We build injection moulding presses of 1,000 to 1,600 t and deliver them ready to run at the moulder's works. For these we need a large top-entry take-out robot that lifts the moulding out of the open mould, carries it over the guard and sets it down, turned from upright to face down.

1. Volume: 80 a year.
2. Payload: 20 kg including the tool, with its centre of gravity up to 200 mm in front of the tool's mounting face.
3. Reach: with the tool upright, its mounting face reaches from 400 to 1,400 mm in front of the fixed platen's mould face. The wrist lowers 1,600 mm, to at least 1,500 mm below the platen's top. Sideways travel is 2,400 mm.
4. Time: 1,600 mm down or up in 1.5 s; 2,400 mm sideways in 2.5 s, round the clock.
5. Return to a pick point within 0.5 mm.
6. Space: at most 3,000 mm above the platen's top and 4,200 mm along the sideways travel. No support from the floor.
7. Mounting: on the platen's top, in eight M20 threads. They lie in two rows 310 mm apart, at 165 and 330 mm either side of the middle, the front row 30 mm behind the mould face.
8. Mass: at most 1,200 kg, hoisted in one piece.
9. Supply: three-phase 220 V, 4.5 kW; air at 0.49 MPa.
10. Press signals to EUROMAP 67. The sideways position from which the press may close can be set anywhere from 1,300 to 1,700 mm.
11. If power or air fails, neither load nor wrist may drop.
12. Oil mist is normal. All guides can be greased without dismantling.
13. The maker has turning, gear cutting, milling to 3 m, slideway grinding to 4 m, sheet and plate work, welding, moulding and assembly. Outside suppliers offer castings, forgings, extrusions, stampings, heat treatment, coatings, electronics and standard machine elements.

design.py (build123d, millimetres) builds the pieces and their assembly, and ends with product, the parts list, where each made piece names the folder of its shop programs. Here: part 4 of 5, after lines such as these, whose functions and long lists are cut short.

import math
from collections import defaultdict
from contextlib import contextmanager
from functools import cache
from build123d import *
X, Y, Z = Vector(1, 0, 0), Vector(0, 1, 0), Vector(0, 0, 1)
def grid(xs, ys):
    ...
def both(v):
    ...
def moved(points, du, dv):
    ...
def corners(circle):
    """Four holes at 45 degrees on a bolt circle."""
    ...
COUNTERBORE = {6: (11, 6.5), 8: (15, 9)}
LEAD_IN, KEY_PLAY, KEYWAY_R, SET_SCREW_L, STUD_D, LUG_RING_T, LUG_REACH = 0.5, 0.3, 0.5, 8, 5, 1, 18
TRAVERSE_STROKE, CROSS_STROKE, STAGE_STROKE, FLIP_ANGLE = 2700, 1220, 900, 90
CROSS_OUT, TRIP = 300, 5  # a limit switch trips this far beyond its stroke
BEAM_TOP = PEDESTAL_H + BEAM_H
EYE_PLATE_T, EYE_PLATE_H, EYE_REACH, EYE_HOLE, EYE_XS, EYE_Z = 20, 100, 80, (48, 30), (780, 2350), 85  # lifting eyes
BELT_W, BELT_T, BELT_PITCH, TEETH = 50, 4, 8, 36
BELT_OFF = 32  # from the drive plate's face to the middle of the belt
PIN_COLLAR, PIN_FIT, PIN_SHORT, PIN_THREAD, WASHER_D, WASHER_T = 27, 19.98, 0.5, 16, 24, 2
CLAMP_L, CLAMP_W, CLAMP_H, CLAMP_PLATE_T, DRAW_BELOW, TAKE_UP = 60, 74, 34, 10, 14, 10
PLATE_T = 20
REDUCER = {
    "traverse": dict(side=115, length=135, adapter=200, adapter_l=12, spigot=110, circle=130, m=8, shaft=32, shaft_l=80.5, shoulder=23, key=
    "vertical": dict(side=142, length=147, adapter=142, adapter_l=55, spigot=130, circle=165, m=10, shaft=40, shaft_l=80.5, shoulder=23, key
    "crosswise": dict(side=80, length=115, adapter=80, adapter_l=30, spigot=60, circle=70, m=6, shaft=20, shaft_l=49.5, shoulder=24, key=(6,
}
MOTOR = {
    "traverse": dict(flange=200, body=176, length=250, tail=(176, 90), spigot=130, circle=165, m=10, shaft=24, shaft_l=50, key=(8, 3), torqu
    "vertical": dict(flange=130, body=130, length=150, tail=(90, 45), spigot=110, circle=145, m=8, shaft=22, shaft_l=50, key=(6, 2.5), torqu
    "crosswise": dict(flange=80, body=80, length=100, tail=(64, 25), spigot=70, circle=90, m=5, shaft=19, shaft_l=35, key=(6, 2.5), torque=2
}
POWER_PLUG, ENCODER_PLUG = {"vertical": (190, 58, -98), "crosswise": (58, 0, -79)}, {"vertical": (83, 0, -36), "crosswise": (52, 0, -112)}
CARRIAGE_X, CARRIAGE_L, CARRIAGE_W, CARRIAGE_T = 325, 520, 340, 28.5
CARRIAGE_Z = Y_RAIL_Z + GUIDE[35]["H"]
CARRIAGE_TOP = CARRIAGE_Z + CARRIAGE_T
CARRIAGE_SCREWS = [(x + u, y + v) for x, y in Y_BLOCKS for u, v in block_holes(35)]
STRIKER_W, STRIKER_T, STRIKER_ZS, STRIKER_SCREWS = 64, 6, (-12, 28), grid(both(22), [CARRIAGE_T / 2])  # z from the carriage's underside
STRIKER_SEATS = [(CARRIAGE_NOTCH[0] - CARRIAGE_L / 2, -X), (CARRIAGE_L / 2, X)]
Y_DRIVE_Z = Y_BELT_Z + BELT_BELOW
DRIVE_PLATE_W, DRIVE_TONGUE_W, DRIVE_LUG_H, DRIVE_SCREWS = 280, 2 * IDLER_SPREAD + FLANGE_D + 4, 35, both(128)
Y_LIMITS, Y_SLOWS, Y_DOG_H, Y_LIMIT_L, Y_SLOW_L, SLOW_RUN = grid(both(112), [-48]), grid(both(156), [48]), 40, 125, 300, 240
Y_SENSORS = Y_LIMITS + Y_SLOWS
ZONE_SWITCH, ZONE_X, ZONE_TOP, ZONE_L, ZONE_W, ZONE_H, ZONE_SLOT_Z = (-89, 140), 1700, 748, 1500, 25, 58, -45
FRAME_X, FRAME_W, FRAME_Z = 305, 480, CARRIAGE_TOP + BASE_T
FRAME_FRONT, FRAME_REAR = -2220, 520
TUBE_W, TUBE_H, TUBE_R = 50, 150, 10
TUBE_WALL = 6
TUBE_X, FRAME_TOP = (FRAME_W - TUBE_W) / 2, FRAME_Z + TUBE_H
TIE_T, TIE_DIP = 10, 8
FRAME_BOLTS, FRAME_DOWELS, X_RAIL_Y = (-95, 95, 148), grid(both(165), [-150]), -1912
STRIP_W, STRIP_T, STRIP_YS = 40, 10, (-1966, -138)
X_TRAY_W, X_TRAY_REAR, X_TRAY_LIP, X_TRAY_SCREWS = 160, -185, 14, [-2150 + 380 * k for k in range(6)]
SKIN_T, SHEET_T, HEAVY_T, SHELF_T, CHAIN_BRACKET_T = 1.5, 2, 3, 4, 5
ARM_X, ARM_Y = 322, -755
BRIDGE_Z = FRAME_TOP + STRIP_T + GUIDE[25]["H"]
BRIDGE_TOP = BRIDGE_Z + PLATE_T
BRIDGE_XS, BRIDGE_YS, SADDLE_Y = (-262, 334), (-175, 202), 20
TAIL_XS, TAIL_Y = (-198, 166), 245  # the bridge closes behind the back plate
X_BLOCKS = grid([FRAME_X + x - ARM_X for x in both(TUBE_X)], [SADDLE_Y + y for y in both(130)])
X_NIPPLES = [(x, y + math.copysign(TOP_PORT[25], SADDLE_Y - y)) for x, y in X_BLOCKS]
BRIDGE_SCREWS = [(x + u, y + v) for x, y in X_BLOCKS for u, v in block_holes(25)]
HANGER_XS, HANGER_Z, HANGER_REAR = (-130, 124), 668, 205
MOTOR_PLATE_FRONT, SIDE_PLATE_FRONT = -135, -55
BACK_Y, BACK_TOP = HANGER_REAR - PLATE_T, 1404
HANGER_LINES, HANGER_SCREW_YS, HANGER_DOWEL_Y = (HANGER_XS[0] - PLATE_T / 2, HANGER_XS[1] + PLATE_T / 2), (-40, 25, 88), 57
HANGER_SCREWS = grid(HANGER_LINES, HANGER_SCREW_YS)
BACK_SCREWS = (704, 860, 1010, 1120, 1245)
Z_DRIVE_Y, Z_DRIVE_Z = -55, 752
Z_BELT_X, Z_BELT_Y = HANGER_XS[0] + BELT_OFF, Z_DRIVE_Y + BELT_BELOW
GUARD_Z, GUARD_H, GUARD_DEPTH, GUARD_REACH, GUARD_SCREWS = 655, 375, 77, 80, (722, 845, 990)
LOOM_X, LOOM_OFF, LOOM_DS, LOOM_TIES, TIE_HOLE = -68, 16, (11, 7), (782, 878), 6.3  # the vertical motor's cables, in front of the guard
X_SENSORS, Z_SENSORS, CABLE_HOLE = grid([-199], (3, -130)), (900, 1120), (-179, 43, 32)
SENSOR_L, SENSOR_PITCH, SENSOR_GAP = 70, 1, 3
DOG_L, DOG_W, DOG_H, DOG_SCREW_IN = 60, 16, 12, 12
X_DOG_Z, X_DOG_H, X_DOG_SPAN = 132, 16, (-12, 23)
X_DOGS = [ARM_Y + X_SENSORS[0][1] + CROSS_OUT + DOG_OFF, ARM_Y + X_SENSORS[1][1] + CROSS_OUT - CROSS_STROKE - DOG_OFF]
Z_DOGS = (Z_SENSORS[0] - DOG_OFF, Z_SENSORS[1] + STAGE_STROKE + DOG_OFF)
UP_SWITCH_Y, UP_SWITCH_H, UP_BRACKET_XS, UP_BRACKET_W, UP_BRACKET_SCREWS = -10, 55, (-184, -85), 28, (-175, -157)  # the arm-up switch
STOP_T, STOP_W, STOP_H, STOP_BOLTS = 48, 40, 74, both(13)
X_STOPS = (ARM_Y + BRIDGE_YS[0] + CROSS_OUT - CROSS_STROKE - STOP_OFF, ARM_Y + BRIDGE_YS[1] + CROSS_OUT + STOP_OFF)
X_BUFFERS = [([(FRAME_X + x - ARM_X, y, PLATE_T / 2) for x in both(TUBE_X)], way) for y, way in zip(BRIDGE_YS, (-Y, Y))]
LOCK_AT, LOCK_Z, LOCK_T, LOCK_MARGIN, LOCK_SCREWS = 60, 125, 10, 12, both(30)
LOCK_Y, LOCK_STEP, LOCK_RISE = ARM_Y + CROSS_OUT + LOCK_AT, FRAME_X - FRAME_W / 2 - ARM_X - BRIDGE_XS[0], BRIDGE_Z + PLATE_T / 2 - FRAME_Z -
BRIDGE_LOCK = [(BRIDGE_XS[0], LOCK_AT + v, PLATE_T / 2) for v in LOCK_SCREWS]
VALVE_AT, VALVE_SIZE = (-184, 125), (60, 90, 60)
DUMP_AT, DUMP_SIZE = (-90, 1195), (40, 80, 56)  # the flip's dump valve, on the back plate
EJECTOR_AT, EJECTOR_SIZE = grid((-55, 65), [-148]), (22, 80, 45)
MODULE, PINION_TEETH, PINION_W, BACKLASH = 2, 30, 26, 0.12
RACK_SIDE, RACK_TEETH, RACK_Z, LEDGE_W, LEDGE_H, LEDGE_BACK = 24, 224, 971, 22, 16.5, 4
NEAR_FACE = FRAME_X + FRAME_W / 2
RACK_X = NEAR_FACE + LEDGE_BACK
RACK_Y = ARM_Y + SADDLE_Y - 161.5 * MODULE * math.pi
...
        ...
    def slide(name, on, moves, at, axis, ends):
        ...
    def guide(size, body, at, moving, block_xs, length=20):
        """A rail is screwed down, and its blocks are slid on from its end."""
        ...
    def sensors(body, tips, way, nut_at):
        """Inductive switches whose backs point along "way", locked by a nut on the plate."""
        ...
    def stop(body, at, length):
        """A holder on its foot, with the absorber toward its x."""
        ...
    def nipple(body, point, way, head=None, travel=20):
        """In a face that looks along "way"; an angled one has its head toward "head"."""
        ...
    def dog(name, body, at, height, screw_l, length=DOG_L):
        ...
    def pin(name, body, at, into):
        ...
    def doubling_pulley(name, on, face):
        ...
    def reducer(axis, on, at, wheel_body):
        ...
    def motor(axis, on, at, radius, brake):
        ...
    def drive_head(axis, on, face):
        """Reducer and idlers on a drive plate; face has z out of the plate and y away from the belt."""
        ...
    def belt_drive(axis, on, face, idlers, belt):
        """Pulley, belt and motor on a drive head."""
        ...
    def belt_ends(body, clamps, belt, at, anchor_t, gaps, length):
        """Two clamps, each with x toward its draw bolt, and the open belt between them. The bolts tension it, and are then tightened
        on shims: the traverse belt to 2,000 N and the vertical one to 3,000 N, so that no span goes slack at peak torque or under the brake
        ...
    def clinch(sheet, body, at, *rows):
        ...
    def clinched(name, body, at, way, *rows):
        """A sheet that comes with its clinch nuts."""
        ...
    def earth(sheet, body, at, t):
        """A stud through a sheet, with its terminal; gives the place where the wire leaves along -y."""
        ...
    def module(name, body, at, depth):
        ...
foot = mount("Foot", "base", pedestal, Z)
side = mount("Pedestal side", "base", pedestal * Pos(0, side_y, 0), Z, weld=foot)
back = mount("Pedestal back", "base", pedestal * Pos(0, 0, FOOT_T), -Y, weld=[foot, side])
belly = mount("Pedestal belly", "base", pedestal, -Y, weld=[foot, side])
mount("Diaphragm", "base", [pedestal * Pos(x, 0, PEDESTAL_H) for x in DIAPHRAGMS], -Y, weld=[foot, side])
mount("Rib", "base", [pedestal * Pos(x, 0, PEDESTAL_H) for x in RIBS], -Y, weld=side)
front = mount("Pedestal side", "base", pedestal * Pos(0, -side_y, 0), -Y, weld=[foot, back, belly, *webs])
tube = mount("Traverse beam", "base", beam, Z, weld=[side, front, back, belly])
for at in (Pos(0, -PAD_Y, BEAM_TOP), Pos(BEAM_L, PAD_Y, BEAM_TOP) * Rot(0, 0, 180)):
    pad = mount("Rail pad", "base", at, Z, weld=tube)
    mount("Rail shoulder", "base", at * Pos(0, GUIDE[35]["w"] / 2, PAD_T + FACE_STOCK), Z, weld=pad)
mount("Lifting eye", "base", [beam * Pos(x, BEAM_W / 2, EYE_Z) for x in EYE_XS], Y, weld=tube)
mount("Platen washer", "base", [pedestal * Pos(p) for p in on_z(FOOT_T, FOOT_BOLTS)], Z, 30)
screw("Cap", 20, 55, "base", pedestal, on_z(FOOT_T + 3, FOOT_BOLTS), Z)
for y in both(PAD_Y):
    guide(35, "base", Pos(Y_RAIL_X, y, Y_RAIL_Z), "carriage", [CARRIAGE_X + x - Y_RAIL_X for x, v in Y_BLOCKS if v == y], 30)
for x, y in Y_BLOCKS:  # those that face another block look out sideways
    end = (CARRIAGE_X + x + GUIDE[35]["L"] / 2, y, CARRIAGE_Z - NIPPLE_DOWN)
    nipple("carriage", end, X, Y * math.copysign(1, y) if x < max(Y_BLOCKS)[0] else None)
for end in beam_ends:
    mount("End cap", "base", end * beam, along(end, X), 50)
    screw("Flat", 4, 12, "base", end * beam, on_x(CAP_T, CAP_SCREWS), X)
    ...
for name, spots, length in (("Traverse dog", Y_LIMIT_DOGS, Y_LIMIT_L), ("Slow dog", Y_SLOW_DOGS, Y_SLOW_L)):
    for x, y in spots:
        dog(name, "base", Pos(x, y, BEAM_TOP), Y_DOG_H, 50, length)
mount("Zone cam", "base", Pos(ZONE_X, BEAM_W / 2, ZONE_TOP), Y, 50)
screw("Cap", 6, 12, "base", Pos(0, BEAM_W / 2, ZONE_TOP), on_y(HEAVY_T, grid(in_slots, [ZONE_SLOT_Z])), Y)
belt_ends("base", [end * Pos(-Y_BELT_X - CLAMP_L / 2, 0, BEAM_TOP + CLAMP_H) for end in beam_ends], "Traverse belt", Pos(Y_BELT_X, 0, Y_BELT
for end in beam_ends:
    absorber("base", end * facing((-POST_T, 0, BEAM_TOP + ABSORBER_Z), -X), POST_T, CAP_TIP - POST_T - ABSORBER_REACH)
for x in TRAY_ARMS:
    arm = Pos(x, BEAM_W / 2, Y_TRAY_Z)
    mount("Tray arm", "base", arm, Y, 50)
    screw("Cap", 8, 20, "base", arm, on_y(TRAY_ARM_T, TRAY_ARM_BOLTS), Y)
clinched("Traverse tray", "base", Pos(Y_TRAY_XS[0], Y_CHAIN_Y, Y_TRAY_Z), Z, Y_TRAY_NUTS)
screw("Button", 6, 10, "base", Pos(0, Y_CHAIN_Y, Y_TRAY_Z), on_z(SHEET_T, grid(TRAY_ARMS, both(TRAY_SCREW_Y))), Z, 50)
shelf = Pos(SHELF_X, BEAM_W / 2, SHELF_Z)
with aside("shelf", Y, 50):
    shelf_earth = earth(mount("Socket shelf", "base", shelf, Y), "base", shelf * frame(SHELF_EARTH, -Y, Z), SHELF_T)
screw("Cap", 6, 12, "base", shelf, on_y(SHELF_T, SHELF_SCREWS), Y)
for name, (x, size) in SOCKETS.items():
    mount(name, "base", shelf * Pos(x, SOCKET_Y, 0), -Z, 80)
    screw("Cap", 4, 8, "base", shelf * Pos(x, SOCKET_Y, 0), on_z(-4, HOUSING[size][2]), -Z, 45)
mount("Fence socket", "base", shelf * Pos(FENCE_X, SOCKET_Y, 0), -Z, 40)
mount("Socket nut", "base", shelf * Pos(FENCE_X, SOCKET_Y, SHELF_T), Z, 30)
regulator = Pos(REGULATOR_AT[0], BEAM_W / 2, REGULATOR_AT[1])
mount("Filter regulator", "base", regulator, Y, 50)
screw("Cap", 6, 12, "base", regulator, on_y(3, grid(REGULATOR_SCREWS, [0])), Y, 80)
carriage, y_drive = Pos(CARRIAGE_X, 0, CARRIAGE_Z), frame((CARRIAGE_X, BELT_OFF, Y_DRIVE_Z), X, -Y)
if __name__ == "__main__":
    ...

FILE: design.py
    with aside("carriage", Z, 300):
        plate = mount("Carriage plate", "carriage", carriage, Z)
        for name, spot in zip(("Dowel", "Diamond pin"), on_z(CARRIAGE_TOP, moved(FRAME_DOWELS, FRAME_X, 0))):
            pin(name, "carriage", Pos(spot), plate)
        for x, out in STRIKER_SEATS:
            striker = carriage * frame((x, 0, 0), out, Z)
            mount("Striker", "carriage", striker, out, 100)
            screw("Cap", 6, 16, "carriage", striker, on_x(STRIKER_T, STRIKER_SCREWS), X)
    screw("Cap", 8, 30, "carriage", carriage, on_z(CARRIAGE_T - COUNTERBORE[8][1], CARRIAGE_SCREWS), Z)
    zone_tip = Vector(CARRIAGE_X + ZONE_SWITCH[0], ZONE_SWITCH[1], ZONE_TOP + SENSOR_GAP)
    mount("Proximity switch", "carriage", Pos(zone_tip), Z, 100)
    mount("Switch nut", "carriage", facing((zone_tip.X, zone_tip.Y, CARRIAGE_Z), -Z), -Z, 70)

    # ---- Crosswise frame, welded: MIG fillets, ground flush on tie and caps. It is stress relieved and straightened, and its base is ground
    # and reamed. Bolted and pinned by that base, it has the seats of both rails and the rack rough-milled and ground in one set-up
    far, near = [Pos(FRAME_X + x, 0, FRAME_Z) for x in both(TUBE_X)]
    rack = Pos(RACK_X, RACK_Y, RACK_Z)
    with aside("frame", Z, 300):
        tie = mount("Frame tie", "carriage", Pos(FRAME_X, FRAME_FRONT - TIE_T, FRAME_Z), Z)
        mount("Lifting eye", "carriage", Pos(FRAME_X, FRAME_FRONT, FRAME_Z + EYE_Z), Y, 100, weld=tie)
        for name, at in (("Far beam", far), ("Near beam", near)):
            tube = mount(name, "carriage", at, Y, 100, weld=tie)
            mount("Tube cap", "carriage", at * Pos(0, FRAME_REAR, 0), Y, 50, weld=tube)
            mount("Rail strip", "carriage", at * Pos(0, 0, TUBE_H), Z, 50, weld=tube)
        mount("Rack ledge", "carriage", rack, X, 50, weld=tube)
        mount("Frame base", "carriage", Pos(FRAME_X, 0, CARRIAGE_TOP), -Z, 50, weld=["Far beam-1", "Near beam-1"])
    for at in (far, near):
        screw("Cap", 12, 40, "carriage", at, [(0, y, TUBE_WALL) for y in FRAME_BOLTS], Z, 200)
        guide(25, "carriage", at * frame((0, X_RAIL_Y, TUBE_H + STRIP_T), Y, Z), "saddle", [ARM_Y + y - X_RAIL_Y for x, y in X_BLOCKS if x > 0])
        for block in [at * frame((0, y, TUBE_H + STRIP_T), Y, Z) for y in X_STOPS]:
            mount("Stop block", "carriage", block, Z, 100)
            screw("Flat", 8, 90, "carriage", block, on_z(STOP_H, grid(STOP_BOLTS, [0])), Z)
    mount("Rack", "carriage", rack, Z, 100)
    screw("Cap", 6, 30, "carriage", rack, on_z(RACK_SIDE - COUNTERBORE[6][1], RACK_SCREWS), Z)
    clinched("Crosswise tray", "carriage", far, -Z, X_TRAY_NUTS)
    screw("Button", 5, 8, "carriage", far, [(0, y, -SHEET_T) for y in X_TRAY_SCREWS], -Z)
    for y in X_DOGS:
        dog("Crosswise dog", "carriage", far * frame((TUBE_W / 2, y, X_DOG_Z), Y, X), X_DOG_H, 25)
    lock = far * Pos(-TUBE_W / 2, LOCK_Y, LOCK_Z) * Rot(180, 0, 0)  # stowed for work: turned over, with its tongue down
    mount("Transport lock", "carriage", lock, -X, 100)
    screw("Cap", 8, 20, "carriage", lock, on_x(-LOCK_T, grid(LOCK_SCREWS, [0])), -X)

    # ---- Traverse drive. For service the motor is drawn off under the box; with the deck off and the belt slack, the head lifts out whole
    with aside("traverse drive", Z, 250):
        mount("Drive plate", "carriage", Pos(y_drive.position), Z)
        idlers = drive_head("traverse", "carriage", y_drive)
    screw("Cap", 10, 60, "carriage", carriage, on_z(CARRIAGE_T + DRIVE_LUG_H, grid(DRIVE_SCREWS, [BELT_OFF + PLATE_T / 2])), Z)
    belt_drive("traverse", "carriage", y_drive, idlers, "Traverse belt-1")
    y_tip = BEAM_TOP + Y_DOG_H + SENSOR_GAP
    sensors("carriage", on_z(y_tip, moved(Y_SENSORS, CARRIAGE_X, 0)), Z, CARRIAGE_TOP - y_tip)

    # ---- Saddle
    axis, bridge = Pos(ARM_X, ARM_Y, 0), Pos(ARM_X, ARM_Y, BRIDGE_Z)
    slide("crosswise", "carriage", "saddle", bridge.position, -Y, (-CROSS_OUT, CROSS_STROKE - CROSS_OUT))
    pinion_mount, gear = bridge * Pos(PINION_X, SADDLE_Y, 0), REDUCER["crosswise"]
    x_drive = pinion_mount * frame((0, 0, MOUNT_FLOOR - MOUNT_H), Y, -Z)
    with aside("bridge", Z, 150):
        plate = mount("Bridge", "saddle", bridge, Z)
        mount("Bridge grommet", "saddle", bridge * Pos(*CABLE_HOLE[:2]), Z, 40, snap=plate)
        mount("Pinion mount", "saddle", pinion_mount, -Z, 50)
        mount("Pin washer", "saddle", [pinion_mount * Pos(p) for p in on_z(PLATE_T, MOUNT_SCREWS)], Z, 20)
        screw("Cap", 8, 40, "saddle", pinion_mount, on_z(PLATE_T + WASHER_T, MOUNT_SCREWS), Z)
        for points, way in X_BUFFERS:
            mount("Buffer", "saddle", [bridge * facing(p, way) for p in points], way, 30)
        screw("Cap", 8, 20, "saddle", bridge, BRIDGE_LOCK, -X)  # the transport lock's upper screws, kept in their threads
        reducer("crosswise", "saddle", x_drive, "pinion")
        screw("Cap", 6, 20, "saddle", x_drive, on_z(MOUNT_FLOOR, corners(gear["circle"])), Z)
        pinion = mount("Pinion", "pinion", x_drive * Pos(0, 0, gear["shoulder"]), -Z, 60)
        mount("Pinion washer", "pinion", x_drive * Pos(0, 0, gear["shoulder"] + PINION_W), -Z, 30)
        locked_screw("Cap", 6, 16, "pinion", x_drive, gear["shoulder"] + PINION_W + 3)
        motor("crosswise", "saddle", x_drive, MODULE * PINION_TEETH / 2, False)
    screw("Cap", 6, 20, "saddle", bridge, on_z(PLATE_T - COUNTERBORE[6][1], BRIDGE_SCREWS), Z)
    for x, y in X_NIPPLES:  # those under the tall cover look out, one before the arm and one behind the side plate
        nipple("saddle", bridge.position + Vector(x, y, PLATE_T), Z, (-X).rotate(Axis.Z, -75 if y > SADDLE_Y else 0) if x > 0 else None)
    z_drive = axis * frame((HANGER_XS[0], Z_DRIVE_Y, Z_DRIVE_Z), Z, X)
    with aside("hanger", -Z, 800):
        plate = mount("Motor plate", "saddle", axis * Pos(HANGER_XS[0], 0, HANGER_Z), Z)
        pin("Dowel", "saddle", bridge * Pos(HANGER_LINES[0], HANGER_DOWEL_Y, 0), plate)
        mount("Back plate", "saddle", axis * Pos(0, BACK_Y, HANGER_Z), X, 50)
        screw("Flat", 8, 35, "saddle", axis, [(HANGER_XS[0] - PLATE_T, BACK_Y + PLATE_T / 2, z) for z in BACK_SCREWS], -X)
        for z, way in zip(Z_STOPS, (-Z, Z)):
            stop("saddle", axis * frame((Z_STOP_X, BACK_Y, z), way, -Y), 65)
        belt_drive("vertical", "saddle", z_drive, drive_head("vertical", "saddle", z_drive), "Vertical belt-1")
        guard = axis * Pos(HANGER_XS[0], 0, GUARD_Z)
        with aside("guard", -Y, 100):
            sheet = mount("Belt guard", "saddle", guard, -Y)
            mount("Guard floor", "saddle", guard, -Z, 30)
            for spot, out in GUARD_FLOOR_HEADS:
                screw("Button", 5, 10, "saddle", guard, [spot], out)
            mount("Cable tie", "saddle", [axis * Pos(LOOM_X, MOTOR_PLATE_FRONT - SHEET_T, z) for z in LOOM_TIES], -Y, 20, snap=sheet)
        screw("Button", 5, 12, "saddle", guard, [(-PLATE_T / 2, MOTOR_PLATE_FRONT - SHEET_T, z - GUARD_Z) for z in GUARD_SCREWS], -Y)
        plate = mount("Side plate", "saddle", axis * Pos(HANGER_XS[1], 0, HANGER_Z), X, 50)
        pin("Diamond pin", "saddle", bridge * Pos(HANGER_LINES[1], HANGER_DOWEL_Y, 0), plate)
        screw("Flat", 8, 35, "saddle", axis, [(HANGER_XS[1] + PLATE_T, BACK_Y + PLATE_T / 2, z) for z in BACK_SCREWS], X)
    screw("Cap", 8, 30, "saddle", bridge, on_z(PLATE_T - COUNTERBORE[8][1], HANGER_SCREWS), Z)

    couples.insert(0, {"follows": "pinion", "drive": "crosswise", "ratio": 360 / (math.pi * MODULE * PINION_TEETH), "between": [pinion, "Rack-1"]})
    x_tip = FRAME_Z + X_DOG_Z + X_DOG_SPAN[1] + SENSOR_GAP
    sensors("saddle", on_z(x_tip, moved(X_SENSORS, ARM_X, ARM_Y)), Z, BRIDGE_TOP - x_tip)

    # ---- Telescopic arm: the wrist moves twice as far as the first stage, 1,800 in all. A hoist holds both stages until their belts are clamped
    rear = STAGE_REAR
    slide("vertical", "saddle", "first stage", (ARM_X, ARM_Y + rear, STAGE_BLOCKS[0]), -Z, (0, STAGE_STROKE))
    slide("telescope", "first stage", "second stage", (ARM_X, ARM_Y + ARM_D / 2, ARM_BLOCKS[0]), -Z, (0, STAGE_STROKE))

    with aside("arm", Z, 2000):
        tube = mount("Second stage", "second stage", axis * Pos(0, 0, ARM_Z), Z)
        mount("Arm grommet", "second stage", axis * facing((0, ARM_WALLS[1] - ARM_D / 2, TUBE_HOLE_Z), -Y), -Y, 30, snap=tube)
        guide(20, "second stage", axis * frame((0, ARM_D / 2, ARM_RAIL_Z), Z, Y), "first stage", [z - ARM_RAIL_Z for z in ARM_BLOCKS])
        stop("second stage", axis * frame((ARM_W / 2, 0, ARM_STOP_Z), -Z, X), 55)
        up_switch = Vector(-ARM_W / 2, UP_SWITCH_Y, BRIDGE_TOP + UP_SWITCH_H)
        dog("Vertical dog", "second stage", axis * frame(up_switch, Z, -X), DOG_H, 20)
        mount("First stage", "first stage", axis * Pos(0, 0, STAGE_Z), Y, 50)
        screw("Cap", 5, 12, "first stage", axis, on_y(STAGE_Y + STAGE_FRONT_WALL, ARM_BLOCK_SCREWS), Y, 110)
        for spot in on_y(STAGE_Y + STAGE_FRONT_WALL, ARM_NIPPLES):
            nipple("first stage", axis.position + Vector(spot), Y, travel=110)
        catch = axis * Pos(STAGE_W / 2, 0, CATCH_Z)
        mount("Catch plate", "first stage", catch, X, 50)
        screw("Cap", 8, 30, "first stage", catch, on_x(CATCH_T, grid([STAGE_SIDE_Y], CATCH_SCREWS)), X)
        for x in both(STAGE_RAIL_X):
            guide(25, "first stage", axis * frame((x, rear, STAGE_RAIL_Z), Z, Y), "saddle", [z - STAGE_RAIL_Z for z in STAGE_BLOCKS], 25)
        for z in Z_DOGS:
            dog("Vertical dog", "first stage", axis * frame((0, rear + LAND_H, z), Z, Y), DOG_H, 20)
        mount("Stage end", "first stage", axis * Pos(0, 0, STAGE_TOP), Z, 50)
        screw("Button", 8, 35, "first stage", axis, on_z(SHROUD_TOP, END_SCREWS), Z)
        doubling = []
        for k, z in enumerate(LOOP_ZS):
            plate = axis * Pos(STAGE_W / 2, LOOP_Y, z)
            with aside(f"doubling head {k + 1}", X, 100):
                mount("Pulley plate", "first stage", plate, X)
                doubling.append(doubling_pulley(f"doubling pulley {k + 1}", "first stage", plate * frame((LOOP_PLATE_T, 0, 0), Z, X)))
            screw("Cap", 8, 25, "first stage", plate, on_x(LOOP_PLATE_T, grid([STAGE_SIDE_Y - LOOP_Y], LOOP_SLOTS)), X, 60)
        grips = [axis * Pos(LOOP_X, LOOP_RUNS[0], ARM_GRIP_Z), axis * Pos(LOOP_X, LOOP_RUNS[1] + BELT_T, SADDLE_GRIP_Z)]
        mount("Arm grip", "second stage", grips[0], X, 100)
        screw("Cap", 6, 30, "second stage", axis, [(ARM_W / 2 + ARM_GRIP_SEAT, ARM_GRIP_Y, ARM_GRIP_Z + z) for z in ARM_GRIP_BOLTS], X, 90)
        orders[-1].append({"put": fit("Doubling belt", "first stage", axis * frame((LOOP_X, LOOP_Y, LOOP_ZS[0]), Z, X)), "in_place": "threaded"})
    screw("Cap", 6, 20, "saddle", axis, on_y(HANGER_REAR - COUNTERBORE[6][1], BACK_BLOCK_SCREWS), Y)
    for spot in on_y(HANGER_REAR, BACK_NIPPLES):
        nipple("saddle", axis.position + Vector(spot), Y)
    mount("Saddle grip", "saddle", grips[1], Z, 300)
    screw("Cap", 8, 35, "saddle", axis, [(LOOP_X, HANGER_REAR, SADDLE_GRIP_Z + z) for z in SADDLE_GRIP_BOLTS], Y)
    for grip, body, name, t, length in zip(grips, ("second stage", "saddle"), ("Grip plate", "Toothed plate"), (GRIP_T, TOOTHED_T), (20, 25)):
        mount(name, body, grip * Pos(0, -BELT_T, 0), X, 100)
        screw("Flat", 5, length, body, grip, on_y(-BELT_T - t, GRIP_SCREWS), -Y)
    # The saddle grip keeps the rear run still, so the front run, with the arm grip, moves down the first stage as far as that stage moves.
    couples += [{"follows": "doubling pulley 1", "drive": "vertical", "between": [doubling[0], "Saddle grip-1"], "belt": "Doubling belt-1"},
                {"follows": "doubling pulley 2", "drive": "doubling pulley 1", "between": doubling[::-1], "belt": "Doubling belt-1"},
                {"follows": "telescope", "drive": "doubling pulley 2", "between": ["Arm grip-1", doubling[1]], "belt": "Doubling belt-1"}]
    mount("Stage end", "first stage", axis * Pos(0, 0, SHROUD_Z), -Z, 200)
    screw("Button", 8, 35, "first stage", axis, on_z(SHROUD_Z, END_SCREWS), -Z)
    for z, way in ((SHROUD_Z, -Z), (SHROUD_TOP, Z)):  # the draw screws tension the doubling belt before the pulley plates are tightened
        screw("Cap", 6, 45, "first stage", axis, [(*LOOP_DRAW, z)], way)
    clamps = [axis * frame((Z_BELT_X, Z_BELT_Y + BELT_T, z), Z, -Y) for z in Z_CLAMPS]
    belt_ends("first stage", clamps, "Vertical belt", axis * frame((Z_BELT_X, Z_BELT_Y, SHROUD_Z - CLAMP_L), Z, -Y), END_T, (0, TAKE_UP), 50)
    z_tip = ARM_Y + rear + LAND_H + DOG_H + SENSOR_GAP
    sensors("saddle", on_y(z_tip, grid([ARM_X], Z_SENSORS)), Y, ARM_Y + HANGER_REAR - z_tip)
    shroud = axis * Pos(0, 0, SHROUD_Z)
    mount("Arm cover", "first stage", shroud, Z, 1900)
    screw("Button", 5, 10, "first stage", shroud, on_y(SHROUD_YS[0], grid(SHROUD_SCREWS[0], SHROUD_SCREW_ZS)), -Y)
    screw("Button", 5, 10, "first stage", shroud, on_x(SHROUD_XS[1], grid(SHROUD_SCREWS[1], SHROUD_SCREW_ZS)), X)

    # ---- Wrist
    wrist, crank = axis * Pos(0, 0, PIVOT_Z), Vector(0, *CRANK)
    eye = Vector(0, *CYLINDER_PIN)
    cylinder = wrist * frame(eye, X, (crank - eye).normalized())
    with aside("wrist", -Z, 120):
        block = mount("Flip block", "flip", wrist, Z)
        pivot = mount("Wrist pivot", "flip", wrist * facing((0, 0, 0), X), X, 120, press=block)
        mount("Set screw", "flip", wrist * facing((0, 0, -PIVOT_D / 2 - SET_SCREW_L), -Z), -Z, 30)
        pneumatic = fit("Flip cylinder", "barrel", cylinder) + fit("Piston rod", "rod", cylinder)
        put(pneumatic, Z, 80)
        mount("Crank pin", "flip", wrist * facing(crank - X * 40, X), X, 100)
        mount("Set screw", "flip", wrist * facing(crank + Vector(CRANK_LOCK_X, -CRANK_PIN_D / 2 - SET_SCREW_L), -Y), -Y, 30)
        mount("Tie pin", "second stage", wrist * facing(eye, X), X, 100)
        for s, name in ((-1, "Left cheek"), (1, "Right cheek")):
            mount("Pin sleeve", "second stage", wrist * facing(eye + X * s * (WRIST_GAP / 2 - SLEEVE_L), X * s), X * s, 40)
            mount("Pivot shim", "flip", wrist * facing((s * FLIP_W / 2, 0, 0), X * s), X * s, 40)
            seat = wrist * facing((s * WRIST_GAP / 2, 0, 0), X * s)
            with aside(name.lower(), X * s, 60):
                cheek = mount(name, "second stage", Pos(seat.position), Z)
                rings = fit("Outer ring", "second stage", seat) + fit("Inner ring", "flip", seat)
                put(rings, -X * s, 40)
                joins += [[rings[0], cheek, "press"], [rings[1], pivot, "press"]]
                if s < 0:
                    mount("Tool elbow", "second stage", [wrist * frame(p, Y, X) for p in on_x(-WRIST_GAP / 2, COUPLERS)], X, 30)
            if s < 0:
                mount("Tie pin", "second stage", wrist * facing((0, *STOP_PIN), X), Y, 80)
                with aside("wrist head", X, 100):
                    head = mount("Wrist head", "second stage", axis * Pos(0, 0, ARM_Z), Z)
                    screw("Cap", 4, 8, "second stage", axis * Pos(0, 0, ARM_Z), on_y(-CHEEK_W / 2, HOSE_SCREWS), -Y)
                    for side, (kind, y) in grid(both(1), list(zip(("Dowel", "Diamond pin"), HEAD_DOWELS))):
                        pin(kind, "second stage", wrist * frame((side * WRIST_GAP / 2, y, HEAD_Z + HEAD_H / 2), Y, X * side), head)
            screw("Button", 8, 30, "second stage", wrist, on_x(s * (WRIST_GAP / 2 + CHEEK_T), [STOP_PIN, CYLINDER_PIN] + grid(HEAD_SCREWS, [HEAD_Z + HEAD_H / 2])), X * s)
        mount("Flow control", "second stage", [wrist * frame((WRIST_GAP / 2 + CHEEK_T, 0, z), Y, X) for z in FLOW_VALVES], X, 40)
        mount("Tool coupler", "second stage", [wrist * facing(p, -X) for p in on_x(-WRIST_GAP / 2 - CHEEK_T, COUPLERS)], -X, 30)
        mount("Tool socket", "second stage", wrist * facing((-WRIST_GAP / 2 - CHEEK_T, *TOOL_SOCKET), -X), -X, 30)
        mount("Tool plate", "flip", wrist * Pos(0, -FLIP_FACE, 0), -Y, 40)
        screw("Flat", 10, 35, "flip", wrist, on_y(-FLIP_FACE - TOOL_T, TOOL_SCREWS), -Y)
    screw("Cap", 6, 16, "second stage", axis, on_y(-ARM_D / 2, TANG_SCREWS), -Y)
    hinge("flip", "second stage", wrist, X, range=[0, FLIP_ANGLE])
    hinge("barrel", "second stage", cylinder, X, range=[-5, 5])
    slide("piston", "barrel", "rod", cylinder.position, along(cylinder, Z), (0, CYLINDER_STROKE))
    loops.append({"between": ["rod", "flip"], "at": world(wrist.position + crank), "axis": list(X)})
    # Mean torques over the swing, of the rod side and the full bore. Upright, where the load's moment is greatest, the rod side holds
    # 59 N m and the end lock 90 more; with the tool down, where the load hangs under the pivot, it gives 36 N m
    work = AIR_MPA * math.pi / 4 * BORE**2 * CYLINDER_STROKE / math.radians(FLIP_ANGLE) / 1000
    drives.append({"joint": "flip", "by": pneumatic, "rated": round(work * (1 - (ROD_D / BORE) ** 2)), "peak": round(work), "speed": 90, "brake": False})

    # ---- Valves and chain brackets
    top_face = axis * Pos(0, 0, BRIDGE_TOP)
    module("Valve island", "saddle", top_face * Pos(*VALVE_AT), VALVE_SIZE[1])
    dump = axis * frame((DUMP_AT[0], HANGER_REAR, DUMP_AT[1]), -X, Y)
    module("Dump valve", "saddle", dump, DUMP_SIZE[1])
    for x, y in EJECTOR_AT:
        module("Vacuum ejector", "saddle", top_face * Pos(x, y) * Rot(0, 0, 90), EJECTOR_SIZE[1])
    mount("Switch bracket", "saddle", top_face * Pos(0, UP_SWITCH_Y, 0), Z, 50)
    screw("Button", 5, 16, "saddle", top_face, on_z(CHAIN_BRACKET_T, grid(UP_BRACKET_SCREWS, [UP_SWITCH_Y])), Z)
    up_tip = axis.position + up_switch - X * (DOG_H + SENSOR_GAP)
    sensors("saddle", [up_tip], -X, up_tip.X - ARM_X - UP_BRACKET_XS[1] + CHAIN_BRACKET_T)
    mount("Chain ear", "saddle", top_face, Z, 50)
    screw("Button", 5, 16, "saddle", top_face, on_z(CHAIN_BRACKET_T, X_EAR_SCREWS), Z)
    mount("Chain post", "saddle", top_face, Z, 50)
    screw("Button", 5, 16, "saddle", top_face, on_z(CHAIN_BRACKET_T, Z_POST_SCREWS), Z)
    clinched("Chain channel", "second stage", axis * Pos(0, 0, CHANNEL_Z), -Y, CHANNEL_NUTS)
    screw("Button", 5, 8, "second stage", axis, on_y(-ARM_D / 2 - SHEET_T, CHANNEL_SCREWS), -Y, 100)

    # ---- Control box
    box = Pos(FRAME_X, BOX_Y, BOX_Z)
    mount("Drive deck", "carriage", Pos(FRAME_X, 0, FRAME_TOP), Z, 100)
    screw("Button", 5, 8, "carriage", Pos(FRAME_X, 0, FRAME_TOP), on_z(SHEET_T, DECK_SCREWS), Z)
    board = box * Pos(*BOARD_AT, STANDOFF_H)
    mount("Box spacer", "carriage", [box * Pos(p) for p in on_z(-BOX_RISE, BOX_SCREWS)], Z, 30)
    with aside("chassis", Z, 100):
        chassis = mount("Box chassis", "carriage", box, Z)
        clinch(chassis, "carriage", box, *CHASSIS_NUTS)
        chassis_earth = earth(chassis, "carriage", box * frame(CHASSIS_EARTH, -Y, Z), HEAVY_T)
        mount("Standoff", "carriage", [board * Pos(x, y, -STANDOFF_H) for x, y in BOARD_HOLES], -Z, 30, press=chassis)
        mount("Box grommet", "carriage", box * Pos(*FLOOR_GROMMET), Z, 30, snap=chassis)
        mount("Box grommet", "carriage", box * facing((FRONT_GROMMET[0], HEAVY_T, FRONT_GROMMET[1]), -Y), -Y, 30, snap=chassis)
    screw("Cap", 6, 25, "carriage", box, on_z(HEAVY_T, BOX_SCREWS), Z, 60)
    mount("Relay board", "carriage", board, Z, 400)
    screw("Button", 3, 6, "carriage", board, on_z(BOARD_T, BOARD_HOLES), Z)
    for name, (x, y, z, _, depth, _) in GEAR.items():
        module(name.replace("Second c", "C"), "carriage", box * Pos(x, y, z + HEAVY_T), depth)
    fan = box * frame((FAN_AT[0], BOX_L - HEAVY_T, FAN_AT[1]), X, -Y)
    mount("Fan", "carriage", fan, Z, 200)
    screw("Cap", 4, 30, "carriage", fan, on_z(FAN_T, FAN_SCREWS), Z)
    mount("Stop button", "carriage", box * facing((BUTTON_AT[0], BOX_L, BUTTON_AT[1]), Y), Y, 70)
    mount("Panel nut", "carriage", box * facing((BUTTON_AT[0], BOX_L - HEAVY_T, BUTTON_AT[1]), -Y), -Y, 60)
    stand = box * Pos(0, Y_CHAIN_Y - BOX_Y, HEAVY_T)
    mount("Chain stand", "carriage", stand, Z, 400)
    screw("Button", 5, 10, "carriage", stand, on_z(CHAIN_BRACKET_T, STAND_SCREWS), Z)

    class Chain:
        def __init__(self, name, kind, radius, links, root, start, onward, inward, tip, end, tail, foot, sides, shift, strokes):
            c = CHAIN[kind]
            links //= c["together"]
            self.name, self.sag, self.pitch, self.radius, self.links, self.shift = name, c["sag"], c["pitch"] * c["together"], radius, links, shift
            self.start, self.onward, self.inward, self.end = Vector(start), onward, inward, Vector(end)
            self.drawn = self.bends(0)
            lies = [self.bends(run) for run in strokes]
            working = [k for k in range(1, links - 1) if any(b > 1e-6 for lie in lies for b in lie[:k + 1]) and any(b > 1e-6 for lie in lies for b in lie[k:])]
            self.rolling = working
            headings = [sum(self.drawn[:k + 1]) for k in range(links)]
            place = lambda p: onward * p.X + inward * p.Y
            pins = [self.start + place(p) for p in chain_pins(self.pitch, headings)]
            turn, title, body = onward.cross(inward), kind.capitalize(), root
            ends = [frame(start, onward, inward * sides), frame(end, -tail, -foot)]
            copies = fit(f"{title} eye end", root, ends[0]) + fit(f"{title} pin end", tip, ends[1])
            self.spots = []
            for k, (a, b) in enumerate(zip(pins, pins[1:])):
                way = (b - a).normalized()
                hinged = k in (0, links - 1) or k in working
                if hinged:
                    back = c["back"] if k == links - 1 else self.drawn[k] + 0.5
                    hinge(f"{name} {k + 1}", body, Pos(a), turn, range=[-back, c["bend"] - self.drawn[k]], limp=True)
                    body = f"{name} {k + 1}"
                for n in range(c["together"]):
                    copies += fit(f"{title} divided link" if n else f"{title} link", body, frame(a + way * n * c["pitch"], way, way.cross(turn)))
                    if n or not hinged:
                        joins.append([*copies[-2:], "linked"])
                self.spots.append((body, (a + b) / 2, way))
            loops.append({"between": [body, tip], "at": world(self.end), "axis": list(turn)})
            orders[-1].extend({"put": [copy], "in_place": "threaded"} for copy in copies)
            for at, on in zip(ends, (root, tip)):
                screw("Button", 5, 10, on, at, on_z(CHAIN_FOOT_T - c["h"] / 2 - CHAIN_LIFT, chain_screws(kind)), Z, 40)

        def bends(self, run):
            """The angle at each pin after a run of the axis."""
            end = self.end + self.shift * run - self.start
            headings = chain_lie(self.pitch, self.radius, self.links, self.sag, Vector(end.dot(self.onward), end.dot(self.inward)))
            return [b - a for a, b in zip([0] + headings, headings)]

        def move(self, run):
            lie = self.bends(run)
            return {f"{self.name} {k + 1}": round(lie[k] - self.drawn[k], 3) for k in self.rolling}

    chains = {
        "traverse": Chain("traverse chain", "closed", Y_CHAIN_R, Y_CHAIN_LINKS, "base", (Y_CHAIN_FIXED[0], Y_CHAIN_Y, Y_CHAIN_FIXED[1]), X, Z,
                          "carriage", (Y_CHAIN_MOVING[0], Y_CHAIN_Y, Y_CHAIN_MOVING[1]), -X, -Z, 1, X, (0, TRAVERSE_STROKE)),
        "crosswise": Chain("crosswise chain", "wide", X_CHAIN_R, X_CHAIN_LINKS, "carriage", (X_CHAIN_X, X_CHAIN_FIXED, FRAME_Z + WIDE_FOOT), -Y, Z,
                           "saddle", (X_CHAIN_X, X_CHAIN_MOVING, BRIDGE_TOP + CHAIN_BRACKET_T + WIDE_FOOT), Y, -Z, 1, -Y, (-CROSS_OUT, CROSS_STROKE - CROSS_OUT)),
        "vertical": Chain("vertical chain", "narrow", Z_CHAIN_R, Z_CHAIN_LINKS, "second stage", (ARM_X + Z_CHAIN_ARM[0], ARM_Y + Z_CHAIN_Y, Z_CHAIN_ARM[1]), Z, -X,
                          "saddle", (ARM_X + Z_CHAIN_SADDLE[0], ARM_Y + Z_CHAIN_Y, Z_CHAIN_SADDLE[1]), -Z, -X, 1, 2 * Z, (0, STAGE_STROKE)),
    }

    # ---- Covers
    with aside("hood", Z, 400):
        hood_earth = earth(mount("Box hood", "carriage", box, Z), "carriage", box * frame(HOOD_EARTH, -Y, X), SKIN_T)
        mount("Lamp", "carriage", box * facing((FRAME_W / 2, *LAMP_AT), X), X, 60)
        mount("Panel nut", "carriage", box * facing((FRAME_W / 2 - SKIN_T, *LAMP_AT), -X), -X, 60)
    for s in both(1):
        screw("Button", 5, 8, "carriage", box, on_x(s * FRAME_W / 2, HOOD_SCREWS), X * s)
    cover, cover_ys = Pos(NEAR_FACE, COVER_Y, COVER_Z), (COVER_SCREW_Y, COVER_L - COVER_SCREW_Y)
    for at, nuts in zip((cover, cover * Pos(0, COVER_L, COVER_H) * Rot(180, 0, 0)), PANEL_NUTS):
        clinched("Cover end", "carriage", at, X, COVER_NUTS, nuts)
    screw("Cap", 6, 10, "carriage", cover, on_x(HEAVY_T, grid((COVER_FOOT_Y, COVER_L - COVER_FOOT_Y), COVER_FEET)), X, 180)
    mount("Cover panel", "carriage", cover * Pos(0, COVER_L, PANEL_Z) * Rot(0, 0, 180), Z, 300)
    screw("Button", 5, 10, "carriage", cover, on_x(-PANEL_T, grid(cover_ys, PANEL_SCREW_ZS)), -X)
    mount("Tall cover", "carriage", cover, X, 200)
    screw("Cap", 6, 10, "carriage", cover, on_x(COVER_W, grid(cover_ys, COVER_SCREW_ZS)), X)

    # ---- Electrics and air
    # Mains: 3 x 220 V, 20 A, from the pins of connector 1 by 4G2.5 to the breaker; its earth core ends on the terminal block's bar.
    # Earth: from that bar a wire each to inverter, both servo drives, power supply, chassis and hood; shelf and base at connector 1;
    # carriage and saddle by the earth cores of their motors.
    # Drive rail: 3 x 220 V, 14 A, through two contactors in series to the inverter and both servo drives. The inverter and the vertical
    # drive each have one half of the braking resistor; the crosswise drive has its own inside.
    # Control rail: 24 V, 10 A, from the power supply, which the breaker feeds; it draws 6 A with both brakes lifted. It also feeds the
    # drives' logic and encoders, so that a stop loses no position.
    # Traverse motor: inverter, 6.1 A and 11 A peak, 4G1.5 with a brake pair; its encoder returns to the inverter by three pairs.
    # Crosswise motor: its servo drive, 4.5 A and 13.5 A peak, 4G1; encoder by two pairs. No holding brake: without power its drive
    # shorts the windings. For hoisting, the transport lock bolts the saddle to the far beam.
    # Vertical motor: its servo drive, 11 A and limited to 25 A, 4G2.5 with a brake pair; encoder by two pairs. It holds the loaded arm
    # with two thirds of its rated torque.
    # Brakes: 24 V, 1 A each, by relays K1 and K2 of the relay board, whose supply passes two contacts of the safety relay. A Zener
    # diode in each freewheel path lets the brake close in about 40 ms.
    # Stop relay: only the robot's own buttons, on box and pendant (connector 3), in two channels, with a reset on the pendant. Two of its
    # contacts are the press's stop channels (A1/C1, A2/C2); nothing that the press sends can open them.
    # Gate relay: the press's guard pairs (ZA3/ZC3, ZA4/ZC4); it closes again with the gate.
    # Fence relay: the protective stop. Two channels from the fence's switches or a light curtain, their 24 V and a watched reset button
    # outside the fence come by connector 4 and 8 x 0.34 to the terminal block. Without its plug the robot doesn't run.
    # Safety relay: each of its two channels runs through a contact of the stop, gate and fence relays and a stop pair of the press
    # (ZA1/ZC1, ZA2/ZC2). To teach, the pendant's key puts its enabling switch in place of the gate and fence contacts. Its instant contacts
    # start the drives' quick stop, drop the brakes, and cut the 24 V of the dump valve and of both coils of the flip valve (5 x 0.5, 0.4 A);
    # 0.4 s later its delayed contacts open both safe-torque-off channels of each drive and both contactors. It reads back their mirror
    # contacts and the dump valve's spool switch. Nothing moves again without a start. Vacuum and gripper stay on.
    # Press (connector 2, EUROMAP 67, 36 x 0.5 to the terminal block). To the press: both stop channels from the stop relay; mould area free
    # (A3/C3) from the mould area relay; and from K3 to K10 of the relay board, enable mould closure (A6), full opening (A7), robot mode
    # (B2), ejector back and forward (B3, B4), core 1 in and out (B5, B6) and a spare (C5). Its other signals go to the controller's inputs.
    # Mould area relay: force-guided and read back. One channel is wired to the arm-up switch, which reads the second stage itself, and
    # in parallel to the outside-zone switch, whose own 3 x 0.25 ends on this relay; the other is a controller output, from the encoders.
    # Traverse switches: 3 x 0.25 each to the controller's plug; from there the slow-down and limit switches also reach the inverter's own
    # inputs. Crosswise, vertical, arm-up, reed and vacuum switches and the tool's socket: the valve island's terminal, which a 19 x 0.34
    # cable joins to the controller's plug. Fan: 24 V, 0.17 A, from the terminal block. Lamp: a controller output.
    # Air: 0.49 MPa from the lockable hand valve and the filter regulator by a 10 mm tube to the valve island. Behind its check valve, two
    # 3/2 valves feed the ejectors and the third the tool's gripper; each of these goes by a 6 mm tube to an elbow, through the left cheek
    # and out of a coupler. Ahead of that check valve an 8 mm tube leads through the dump valve to the flip's 5/3 valve, which feeds both
    # ends of the cylinder through the flow controls. Without power or air both lines are vented, the pilot check valves in the flow
    # controls close, and the wrist stays where it is; a button on each lets the shut-in air out.
    cables, GREY, DARK, BLUE, EARTH = [], "#a9adb3 rubber", "black rubber", "#2f7fc8 plastic", "#4c9a2a plastic"

    def run(body, d, *corners):
        """Straight runs on one body, with a bend of four diameters at each corner."""
        spots = [Vector(p) for p in corners]
        legs = [b - a for a, b in zip(spots, spots[1:])]
        stations = [(spots[0], legs[0])]
        for spot, before, after in zip(spots[1:], legs, legs[1:]):
            reach = min(4 * d * math.tan(math.radians(before.get_angle(after)) / 2) + 2, 0.49 * before.length * (1 + (spot == spots[1])), 0.49 * after.length * (1 + (spot == spots[-2])))
            stations += [(spot - before.normalized() * reach, before), (spot + after.normalized() * reach, after)]
        return [[body, world(p), list(way.normalized())] for p, way in stations + [(spots[-1], legs[-1])]]

    def through(axis, lane, step=2):
        return [[body, world(p + lane), list(way * math.copysign(1, step))] for body, p, way in chains[axis].spots[::step]]

    def cable(d, finish, *stretches):
        """Each stretch is a body with its corners, or the stations in a chain."""
        cables.append({"d": d, "finish": finish, "through": [s for part in stretches for s in (run(part[0], d, *part[1:]) if isinstance(part, tuple) else part)]})

    def level(point, z):
        return Vector(point.X, point.Y, z)

    def terminal(name, y=0, x=0):
        u, v, z, _, _, h = GEAR[name]
        return box.position + Vector(u + x, v + y, z + HEAVY_T + h + 8)

    def down_to(point, z):
        return level(point, z), point

    def up_from(point, z):
        return point, level(point, z)

    on_board = lambda name: board.position + Vector(*BOARD_PLUGS[name], BOARD_T + 10)
    LOW, MIDDLE, HIGH = (BOX_Z + z for z in (222, 240, 262))  # the three layers of the wiring in the box
    for d, a, b, z in (
            (9, terminal("Breaker", 20), terminal("Contactor", 25), MIDDLE), (9, terminal("Contactor", -25), terminal("Second contactor", 25), LOW),
            (6, terminal("Breaker", -25), terminal("Power supply", 35), HIGH + 15), (8, terminal("Second contactor", -27), terminal("Inverter", 55), LOW),
            (8, terminal("Second contactor", -16), terminal("Vertical servo drive", 60), MIDDLE), (8, terminal("Second contactor", -5), terminal("Crosswise servo drive", 50), HIGH),
            (6, terminal("Power supply", 20), terminal("Terminal block", -40), LOW - 30), (5, terminal("Power supply", -30), terminal("Motion controller", -50), LOW - 40),
            (7, terminal("Vertical servo drive", 40), terminal("Braking resistor", -40), HIGH + 30), (7, terminal("Inverter", 40), terminal("Braking resistor", -25), HIGH + 45),
            (5, terminal("Motion controller", -35), terminal("Crosswise servo drive", -5), LOW - 20), (5, terminal("Crosswise servo drive", 10), terminal("Vertical servo drive", 10), LOW),
            (5, terminal("Vertical servo drive", -5), terminal("Inverter", -5), LOW), (5, terminal("Motion controller", -8), terminal("Inverter", -35), MIDDLE),
            (5, on_board("traverse brake"), terminal("Inverter", 25), LOW - 20), (5, on_board("vertical brake"), terminal("Vertical servo drive", 25), LOW + 10),
            (6, terminal("Motion controller", 50), on_board("coils"), LOW - 35), (5, terminal("Safety relay", -36), on_board("supply"), LOW),
            # The stop circuit and the press's contacts
            (7, terminal("Terminal block", 2, -3), terminal("Safety relay", 2), MIDDLE), (5, terminal("Motion controller", 27), terminal("Safety relay", -6), MIDDLE + 12),
            (5, terminal("Safety relay", 12), terminal("Second contactor", 8), LOW + 5), (5, terminal("Safety relay", 30), terminal("Contactor", 8), LOW + 35),
            (6, terminal("Terminal block", -5, -3), terminal("Stop relay", -8), LOW + 8), (5, terminal("Terminal block", -16, -3), terminal("Gate relay", -18), LOW),
            (6, terminal("Terminal block", -27, -3), terminal("Fence relay", -28), LOW - 8),
            (4, terminal("Stop relay", 10), terminal("Safety relay", 21), LOW - 6), (4, terminal("Gate relay", 26), terminal("Safety relay", 26, 4), LOW),
            (4, terminal("Fence relay", 36), terminal("Safety relay", 37), LOW),
            (5, terminal("Terminal block", 10, -3), terminal("Mould area relay", 10), LOW), (5, terminal("Motion controller", 42), terminal("Mould area relay", -20), LOW + 5),
            (7, on_board("press"), terminal("Terminal block", -38, -3), LOW - 75), (9, terminal("Terminal block", -22), terminal("Motion controller", 56), LOW - 15)):
        cable(d, DARK if d > 5 else BLUE, ("carriage", *up_from(a, z), *down_to(b, z)))
    for k, name in enumerate(("Inverter", "Vertical servo drive", "Crosswise servo drive")):  # safe torque off, 24 V for the logic, and earth
        for d, finish, source, y, z in ((5, DARK, terminal("Safety relay", -28 + 7 * k), 32, MIDDLE + 20), (4, BLUE, terminal("Terminal block", -35 + 5 * k, 5), 18, LOW + 15),
                                        (4, EARTH, terminal("Terminal block", 24 + 5 * k, 5), 46, HIGH + 22)):
            cable(d, finish, ("carriage", *up_from(source, z), *down_to(terminal(name, y, 4), z)))
    for name, y, bar in (("Breaker", 30, 40), ("Power supply", 42, 19)):
        cable(4, EARTH, ("carriage", *up_from(terminal(name, y), HIGH), *down_to(terminal("Terminal block", bar, 5), HIGH)))
    cable(4, EARTH, ("carriage", chassis_earth, *up_from(chassis_earth - Y * 20, LOW - 50), *down_to(terminal("Terminal block", 34, -4), LOW - 50)))
    cable(4, EARTH, ("carriage", hood_earth, hood_earth - Y * 40, hood_earth + Vector(80, -110, 40), *down_to(terminal("Terminal block", 40, -4), hood_earth.Z + 40)))
    housing = shelf.position + Vector(SOCKETS["Socket"][0] - HOUSING["10B"][1][0] / 2 + 1, SOCKET_Y - 22, SOCKET_BACK / 2)
    cable(4, EARTH, ("base", shelf_earth, Vector(shelf_earth.X, housing.Y, housing.Z), housing))
    stop_back = box.position + Vector(BUTTON_AT[0], BOX_L - 45, BUTTON_AT[1])
    lamp_back, fan_hub = box.position + Vector(FRAME_W / 2 - 35, *LAMP_AT), fan.position + Vector(50, -FAN_T, 0)
    cable(5, DARK, ("carriage", stop_back, stop_back - Y * 30, *down_to(terminal("Stop relay", 18), stop_back.Z)))
    cable(4, BLUE, ("carriage", lamp_back, lamp_back - X * 25, *down_to(terminal("Motion controller", 35), lamp_back.Z)))
    for k, finish in enumerate((BLUE, DARK)):
        lead = fan_hub + X * 4 * k
        cable(3, finish, ("carriage", lead, lead - Y * (25 + 8 * k), *down_to(terminal("Terminal block", 28 - 6 * k, -4), lead.Z)))

    # Through the traverse chain
    y_in = lambda lane: Vector(Y_CHAIN_FIXED[0] - CHAIN["closed"]["tail"], Y_CHAIN_Y + lane, Y_CHAIN_FIXED[1])
    y_out = lambda lane, x: [Vector(u, Y_CHAIN_Y + lane, Y_CHAIN_MOVING[1]) for u in (Y_CHAIN_MOVING[0] - CHAIN["closed"]["tail"], x)]
    glands = [(x, GLAND_TOP) for x, _ in SOCKETS.values()] + [(FENCE_X, FENCE_BACK)]
    goals = [terminal("Breaker"), terminal("Terminal block", -10), terminal("Terminal block", 16), terminal("Terminal block", -3, 4)]
    for (x, top), d, lane, turn_x, goal, z in zip(glands, (13, 14, 9, 6), (28, 11, -5, -16), (350, 290, 370, 440), goals, (MIDDLE + 5, LOW + 10, LOW + 25, LOW - 25)):
        socket, inside = shelf.position + Vector(x, SOCKET_Y, top), y_out(lane, turn_x)
        cable(d, DARK, ("base", *up_from(socket, Y_CHAIN_FIXED[1]), (socket.X, Y_CHAIN_Y + lane, Y_CHAIN_FIXED[1]), y_in(lane)),
              through("traverse", Y * lane), ("carriage", *inside, level(inside[1], z), *down_to(goal, z)))

    # Through the floor of the box to the traverse motor and its switches
    floor = box.position + Vector(*FLOOR_GROMMET, 0)
    m = MOTOR["traverse"]  # its terminal box hangs below it, and opens downward
    junction = Vector(CARRIAGE_X + 45, BELT_OFF + PLATE_T + REDUCER["traverse"]["length"] + m["length"] - 80, Y_DRIVE_Z - m["body"] / 2 - 20)
    for d, at, goal, z in ((11, Vector(6, 8), terminal("Inverter", -20), HIGH), (7, Vector(6, -8), terminal("Inverter", 10), MIDDLE + 10)):
        start, riser = junction + Y * at.Y * 2, floor + at
        cable(d, GREY, ("carriage", start, start + X * 70, (start.X + 70, riser.Y, Y_DRIVE_Z - 40), level(riser, FRAME_TOP - 35), level(riser, z), *down_to(goal, z)))
    tips = [Vector(CARRIAGE_X + x, y, y_tip) for x, y in Y_SENSORS] + [zone_tip]
    goals = [terminal("Motion controller", 5 * k - 2, 4) for k in range(len(Y_SENSORS))] + [terminal("Mould area relay", -32)]
    for k, (tip, goal) in enumerate(zip(tips, goals)):
        back, riser, z = tip + Z * (SENSOR_L + 5), floor + (X * 13).rotate(Axis.Z, 225 - 30 * k), FRAME_TOP - 7 - 5 * k
        lane = max(CARRIAGE_X + 128 + 6 * k, tip.X)
        cable(4, DARK, ("carriage", *up_from(back, z), *[(lane, tip.Y + 1, z)] * (lane > tip.X), (lane, riser.Y - 110, z), level(riser - Y * 30, FRAME_TOP - 20),
                        level(riser, FRAME_TOP - 20), level(riser, LOW - 10), *down_to(goal, LOW - 10)))

    # Through the front of the box and the crosswise chain to the saddle
    def to_saddle(k, lane, *start):
        """From "start" in the box, by place k of the seven in the grommet; the last is their middle."""
        gland = box.position + Vector(FRONT_GROMMET[0], 0, FRONT_GROMMET[1]) + (X * 12.5 * (k < 6)).rotate(Axis.Y, 60 * k)
        x, tail = X_CHAIN_X + lane, X_CHAIN_FIXED + CHAIN["wide"]["tail"]
        outside = [gland - Y * 70, (x, BOX_Y - 150, FRAME_TOP + 120), (x, X_TRAY_REAR - 60, FRAME_Z + 7), (x, tail + 150, FRAME_Z + 7), (x, tail + 50, FRAME_Z + WIDE_FOOT), (x, tail, FRAME_Z + WIDE_FOOT)]
        return ("carriage", *start[:-1], level(start[-1], gland.Z), gland + Y * 45, *outside), through("crosswise", X * lane)

    x_out = lambda lane, y: [Vector(X_CHAIN_X + lane, v, BRIDGE_TOP + CHAIN_BRACKET_T + WIDE_FOOT) for v in (X_CHAIN_MOVING + CHAIN["wide"]["tail"], y)]
    on_valves = lambda y, x=0: top_face.position + Vector(VALVE_AT[0] + x, VALVE_AT[1] + y, VALVE_SIZE[2] + 8)
    z_motor = z_drive * Pos(0, 0, -PLATE_T - REDUCER["vertical"]["length"]) * Rot(0, 0, MOTOR["vertical"]["clocked"])
    x_motor, loom = x_drive * Pos(0, 0, -gear["length"]), ARM_Y + MOTOR_PLATE_FRONT - SHEET_T - LOOM_OFF
    for k, d, lane, plug, way in ((0, LOOM_DS[0], 21, POWER_PLUG["vertical"], Y), (1, LOOM_DS[1], 33, ENCODER_PLUG["vertical"], X)):
        hole, end, start = top_face.position + Vector(*CABLE_HOLE[:2]) + Y * (6 - 12 * k), (z_motor * Pos(plug)).position, terminal("Vertical servo drive", -20 - 15 * k)
        lead, y, out = end + along(z_motor, way) * (55 - 20 * k), loom - 11 * (1 - k), x_out(lane, hole.Y)
        cable(d, GREY, *to_saddle(k, lane, start, start),
              ("saddle", *out, level(hole, out[1].Z + 30), level(hole, FRAME_TOP - 15), (hole.X, y, FRAME_TOP - 45), (ARM_X + LOOM_X, y, FRAME_TOP - 65), (ARM_X + LOOM_X, y, Z_DRIVE_Z),
               (ARM_X - 130, y - 8, GUARD_Z - 15 * (1 - k)), *[(ARM_X - 270, y - 20, GUARD_Z)] * k, lead, end))
    for k, d, lane, plug in ((2, 9, -33, POWER_PLUG["crosswise"]), (3, 7, -23, ENCODER_PLUG["crosswise"])):
        end, start, y, z = (x_motor * Pos(plug)).position, terminal("Crosswise servo drive", 10 - 15 * k), ARM_Y + TAIL_Y + 10 - 10 * k, BRIDGE_TOP + 24
        cable(d, GREY, *to_saddle(k, lane, start, start), ("saddle", *x_out(lane, y), (ARM_X - 200, y, z), (end.X, y, z), (end.X, y, end.Z), end))
    start, rise = terminal("Motion controller", -20), BRIDGE_TOP + 125
    out = x_out(-13, on_valves(10).Y)
    cable(9, GREY, *to_saddle(4, -13, start, start), ("saddle", *out, level(out[1], rise), *down_to(on_valves(10), rise)))
    outlet, lane, out = regulator.position + Vector(42, 32, -45), -28, x_out(-1, on_valves(-4).Y)
    inside = y_out(lane, FRAME_X + 25)
    cable(10, BLUE, ("base", outlet, outlet + X * 48, (outlet.X + 48, Y_CHAIN_Y + lane, outlet.Z), level(y_in(lane) - X * 190, outlet.Z), y_in(lane) - X * 80, y_in(lane)),
          through("traverse", Y * lane), *to_saddle(5, -1, *inside, inside[1]), ("saddle", *out, level(out[1], rise), *down_to(on_valves(-4), rise)))

    # The flip's safe 24 V, from the safety relay to the dump valve and on to the island, and the air through that valve
    on_dump = lambda z, y=0: dump.position + Vector(0, DUMP_SIZE[2] + 8 + y, z)
    start, port = terminal("Safety relay", -14, 4), on_dump(-26, 35)
    out = x_out(9.5, port.Y)
    cable(6, GREY, *to_saddle(6, 9.5, start, start), ("saddle", *out, level(out[1], port.Z - 25), level(port - X * 40, port.Z - 25), port, on_dump(-26)))
    for d, finish, z, y, x in ((4, DARK, -8, 22, -4), (8, BLUE, 8, 18, 3), (8, BLUE, 24, 3, 0)):
        port, island = on_dump(z, 40), on_valves(y, x)
        cable(d, finish, ("saddle", on_dump(z), port, (island.X, port.Y, port.Z), *down_to(island, port.Z)))

    # On the saddle: switches and ejectors
    for k, (x, y) in enumerate(X_SENSORS):
        back = Vector(ARM_X + x, ARM_Y + y, x_tip + SENSOR_L + 5)
        cable(4, DARK, ("saddle", *up_from(back, rise - 25 + 6 * k), *down_to(on_valves(-34 + 5 * k, -4), rise - 25 + 6 * k)))
    for k, z in enumerate(Z_SENSORS):
        back, y = Vector(ARM_X, z_tip + SENSOR_L + 5, z), ARM_Y + TAIL_Y + 12
        cable(4, DARK, ("saddle", back, (back.X, y, z), (back.X + VALVE_AT[0] + 6 * k, y, z), (back.X + VALVE_AT[0] + 6 * k, y, rise - 25 + 8 * k), *down_to(on_valves(33 - 6 * k), rise - 25 + 8 * k)))
    back = up_tip - X * (SENSOR_L + 5)
    cable(4, DARK, ("saddle", back, back - X * 35, level(back - X * 35, rise - 10), *down_to(on_valves(-29, 4), rise - 10)))
    on_ejector = lambda k, x: top_face.position + Vector(EJECTOR_AT[k][0] + x, EJECTOR_AT[k][1], EJECTOR_SIZE[2] + 8)
    for k, (d, finish, x) in grid((0, 1), ((6, BLUE, 10), (4, DARK, 25))):
        z, side = rise + 10 * k + x, ARM_X + HANGER_XS[0] + 15
        cable(d, finish, ("saddle", *up_from(on_valves(-24 + 6 * k, x / 5), z), (side, ARM_Y, z), (side, on_ejector(k, x).Y, z), *down_to(on_ejector(k, x), z)))

    # Through the vertical chain, and down inside the second stage to the wrist
    def to_wrist(k, lane, z, *start):
        """By place k of the seven in the arm's hole and the head's bore; the last is their middle."""
        spot, y, tail = (X * 6.5 * (k < 6)).rotate(Axis.Z, 60 * k), ARM_Y + Z_CHAIN_Y + lane, CHAIN["narrow"]["tail"]
        foot, inner = Vector(ARM_X + Z_CHAIN_SADDLE[0], y, Z_CHAIN_SADDLE[1] - tail), Vector(ARM_X + spot.X, ARM_Y + HEAD_BORE[0] + spot.Y, TUBE_HOLE_Z + spot.Y)
        arm = [(ARM_X + Z_CHAIN_ARM[0], y, Z_CHAIN_ARM[1] - tail), (inner.X, y, inner.Z), inner]
        return [("saddle", *start, level(foot, z), foot), through("vertical", Y * lane, -2)], arm, inner

    def from_valves(k):
        port, z = on_valves(-14 + 8 * k, 4), BRIDGE_TOP + 10 + 6 * k
        over = Vector(ARM_X + HANGER_XS[0] - 8, port.Y - 40, rise - 15)
        return z, *up_from(port, over.Z), over, level(over, z)

    def out_of_head(inner):
        """The tubes from the rear of the bore lie above those from its front."""
        z = ARM_Z - HEAD_H + 10 + 1.2 * (inner.Y - ARM_Y - HEAD_BORE[0])
        return level(inner, z), Vector(inner.X, rear, z)

    rear, neck = ARM_Y + CHEEK_W / 2 + 35, ARM_Z - HEAD_H - 20
    for k, place, lane, finish, z, port in zip((0, 1), (1, 0), (-18.5, -12), (DARK, BLUE), FLOW_VALVES[::-1], PORTS):
        before, arm, inner = to_wrist(place, lane, *from_valves(k))
        valve = wrist.position + Vector(WRIST_GAP / 2 + CHEEK_T, 0, z)
        inlet, outlet = valve + Vector(FLOW_PORTS[1], 0, FLOW_PORT_REACH), valve + Vector(FLOW_PORTS[0], FLOW_PORT_REACH)
        bow = [(valve.X + 8, rear - 10, neck), (inlet.X + 16, ARM_Y + 20, neck - 35), inlet + Z * 40] if k else [(valve.X + 4, rear - 14, ARM_Z + 15), (inlet.X + 4, ARM_Y + 22, ARM_Z - 35), inlet + Z * 18]
        cable(6, finish, *before, ("second stage", *arm, *out_of_head(inner), *bow, inlet))
        elbow, free = [(cylinder * Pos(0, -PORT_REACH - v, port)).position for v in (0, 6)]
        crown = [["second stage", world(((outlet.X + ARM_X) / 2, rear - 6, (outlet.Z + free.Z) / 2)), list(-X)]]  # the bow gives as the barrel swings
        cable(6, finish, ("second stage", outlet, outlet + Y * 10), crown, ("barrel", free, elbow))
    for ports, bow in ((PILOT_PORTS, 22), (PILOT_PORTS[::-1], 30)):
        a, b = [wrist.position + Vector(WRIST_GAP / 2 + CHEEK_T + x, PILOT_REACH, z) for x, z in zip(ports, FLOW_VALVES)]
        cable(4, DARK, ("second stage", a, a + Y * bow, b + Y * bow, b))
    before, arm, inner = to_wrist(6, -6.5, *from_valves(2))
    reeds, gap = [[(cylinder * Rot(0, 0, REED_TURN) * Pos(0, BARREL_D / 2 + 4, z + v)).position for v in (-10, 18)] for z in REEDS], ARM_X - (WRIST_GAP + BARREL_D) / 4
    cable(4, DARK, *before, ("second stage", *arm, level(inner, neck + 4), (inner.X - 2, inner.Y + 16, neck - 14), (gap, inner.Y + 8, neck - 22), (gap, ARM_Y - 26, neck - 26)),
          ("barrel", (gap + 4, ARM_Y - 38, neck - 30), reeds[0][0] + Vector(-1, 2, 20), reeds[0][0]))
    cable(3, DARK, ("barrel", reeds[0][1], reeds[1][0]))
    before, arm, inner = to_wrist(5, -2, *from_valves(3))
    socket = wrist.position + Vector(2 - WRIST_GAP / 2, *TOOL_SOCKET)
    behind = Vector(socket.X + 18, rear - 14, socket.Z)
    cable(4, DARK, *before, ("second stage", *arm, *out_of_head(inner), level(behind, neck - 10), behind, socket + X * 18, socket))
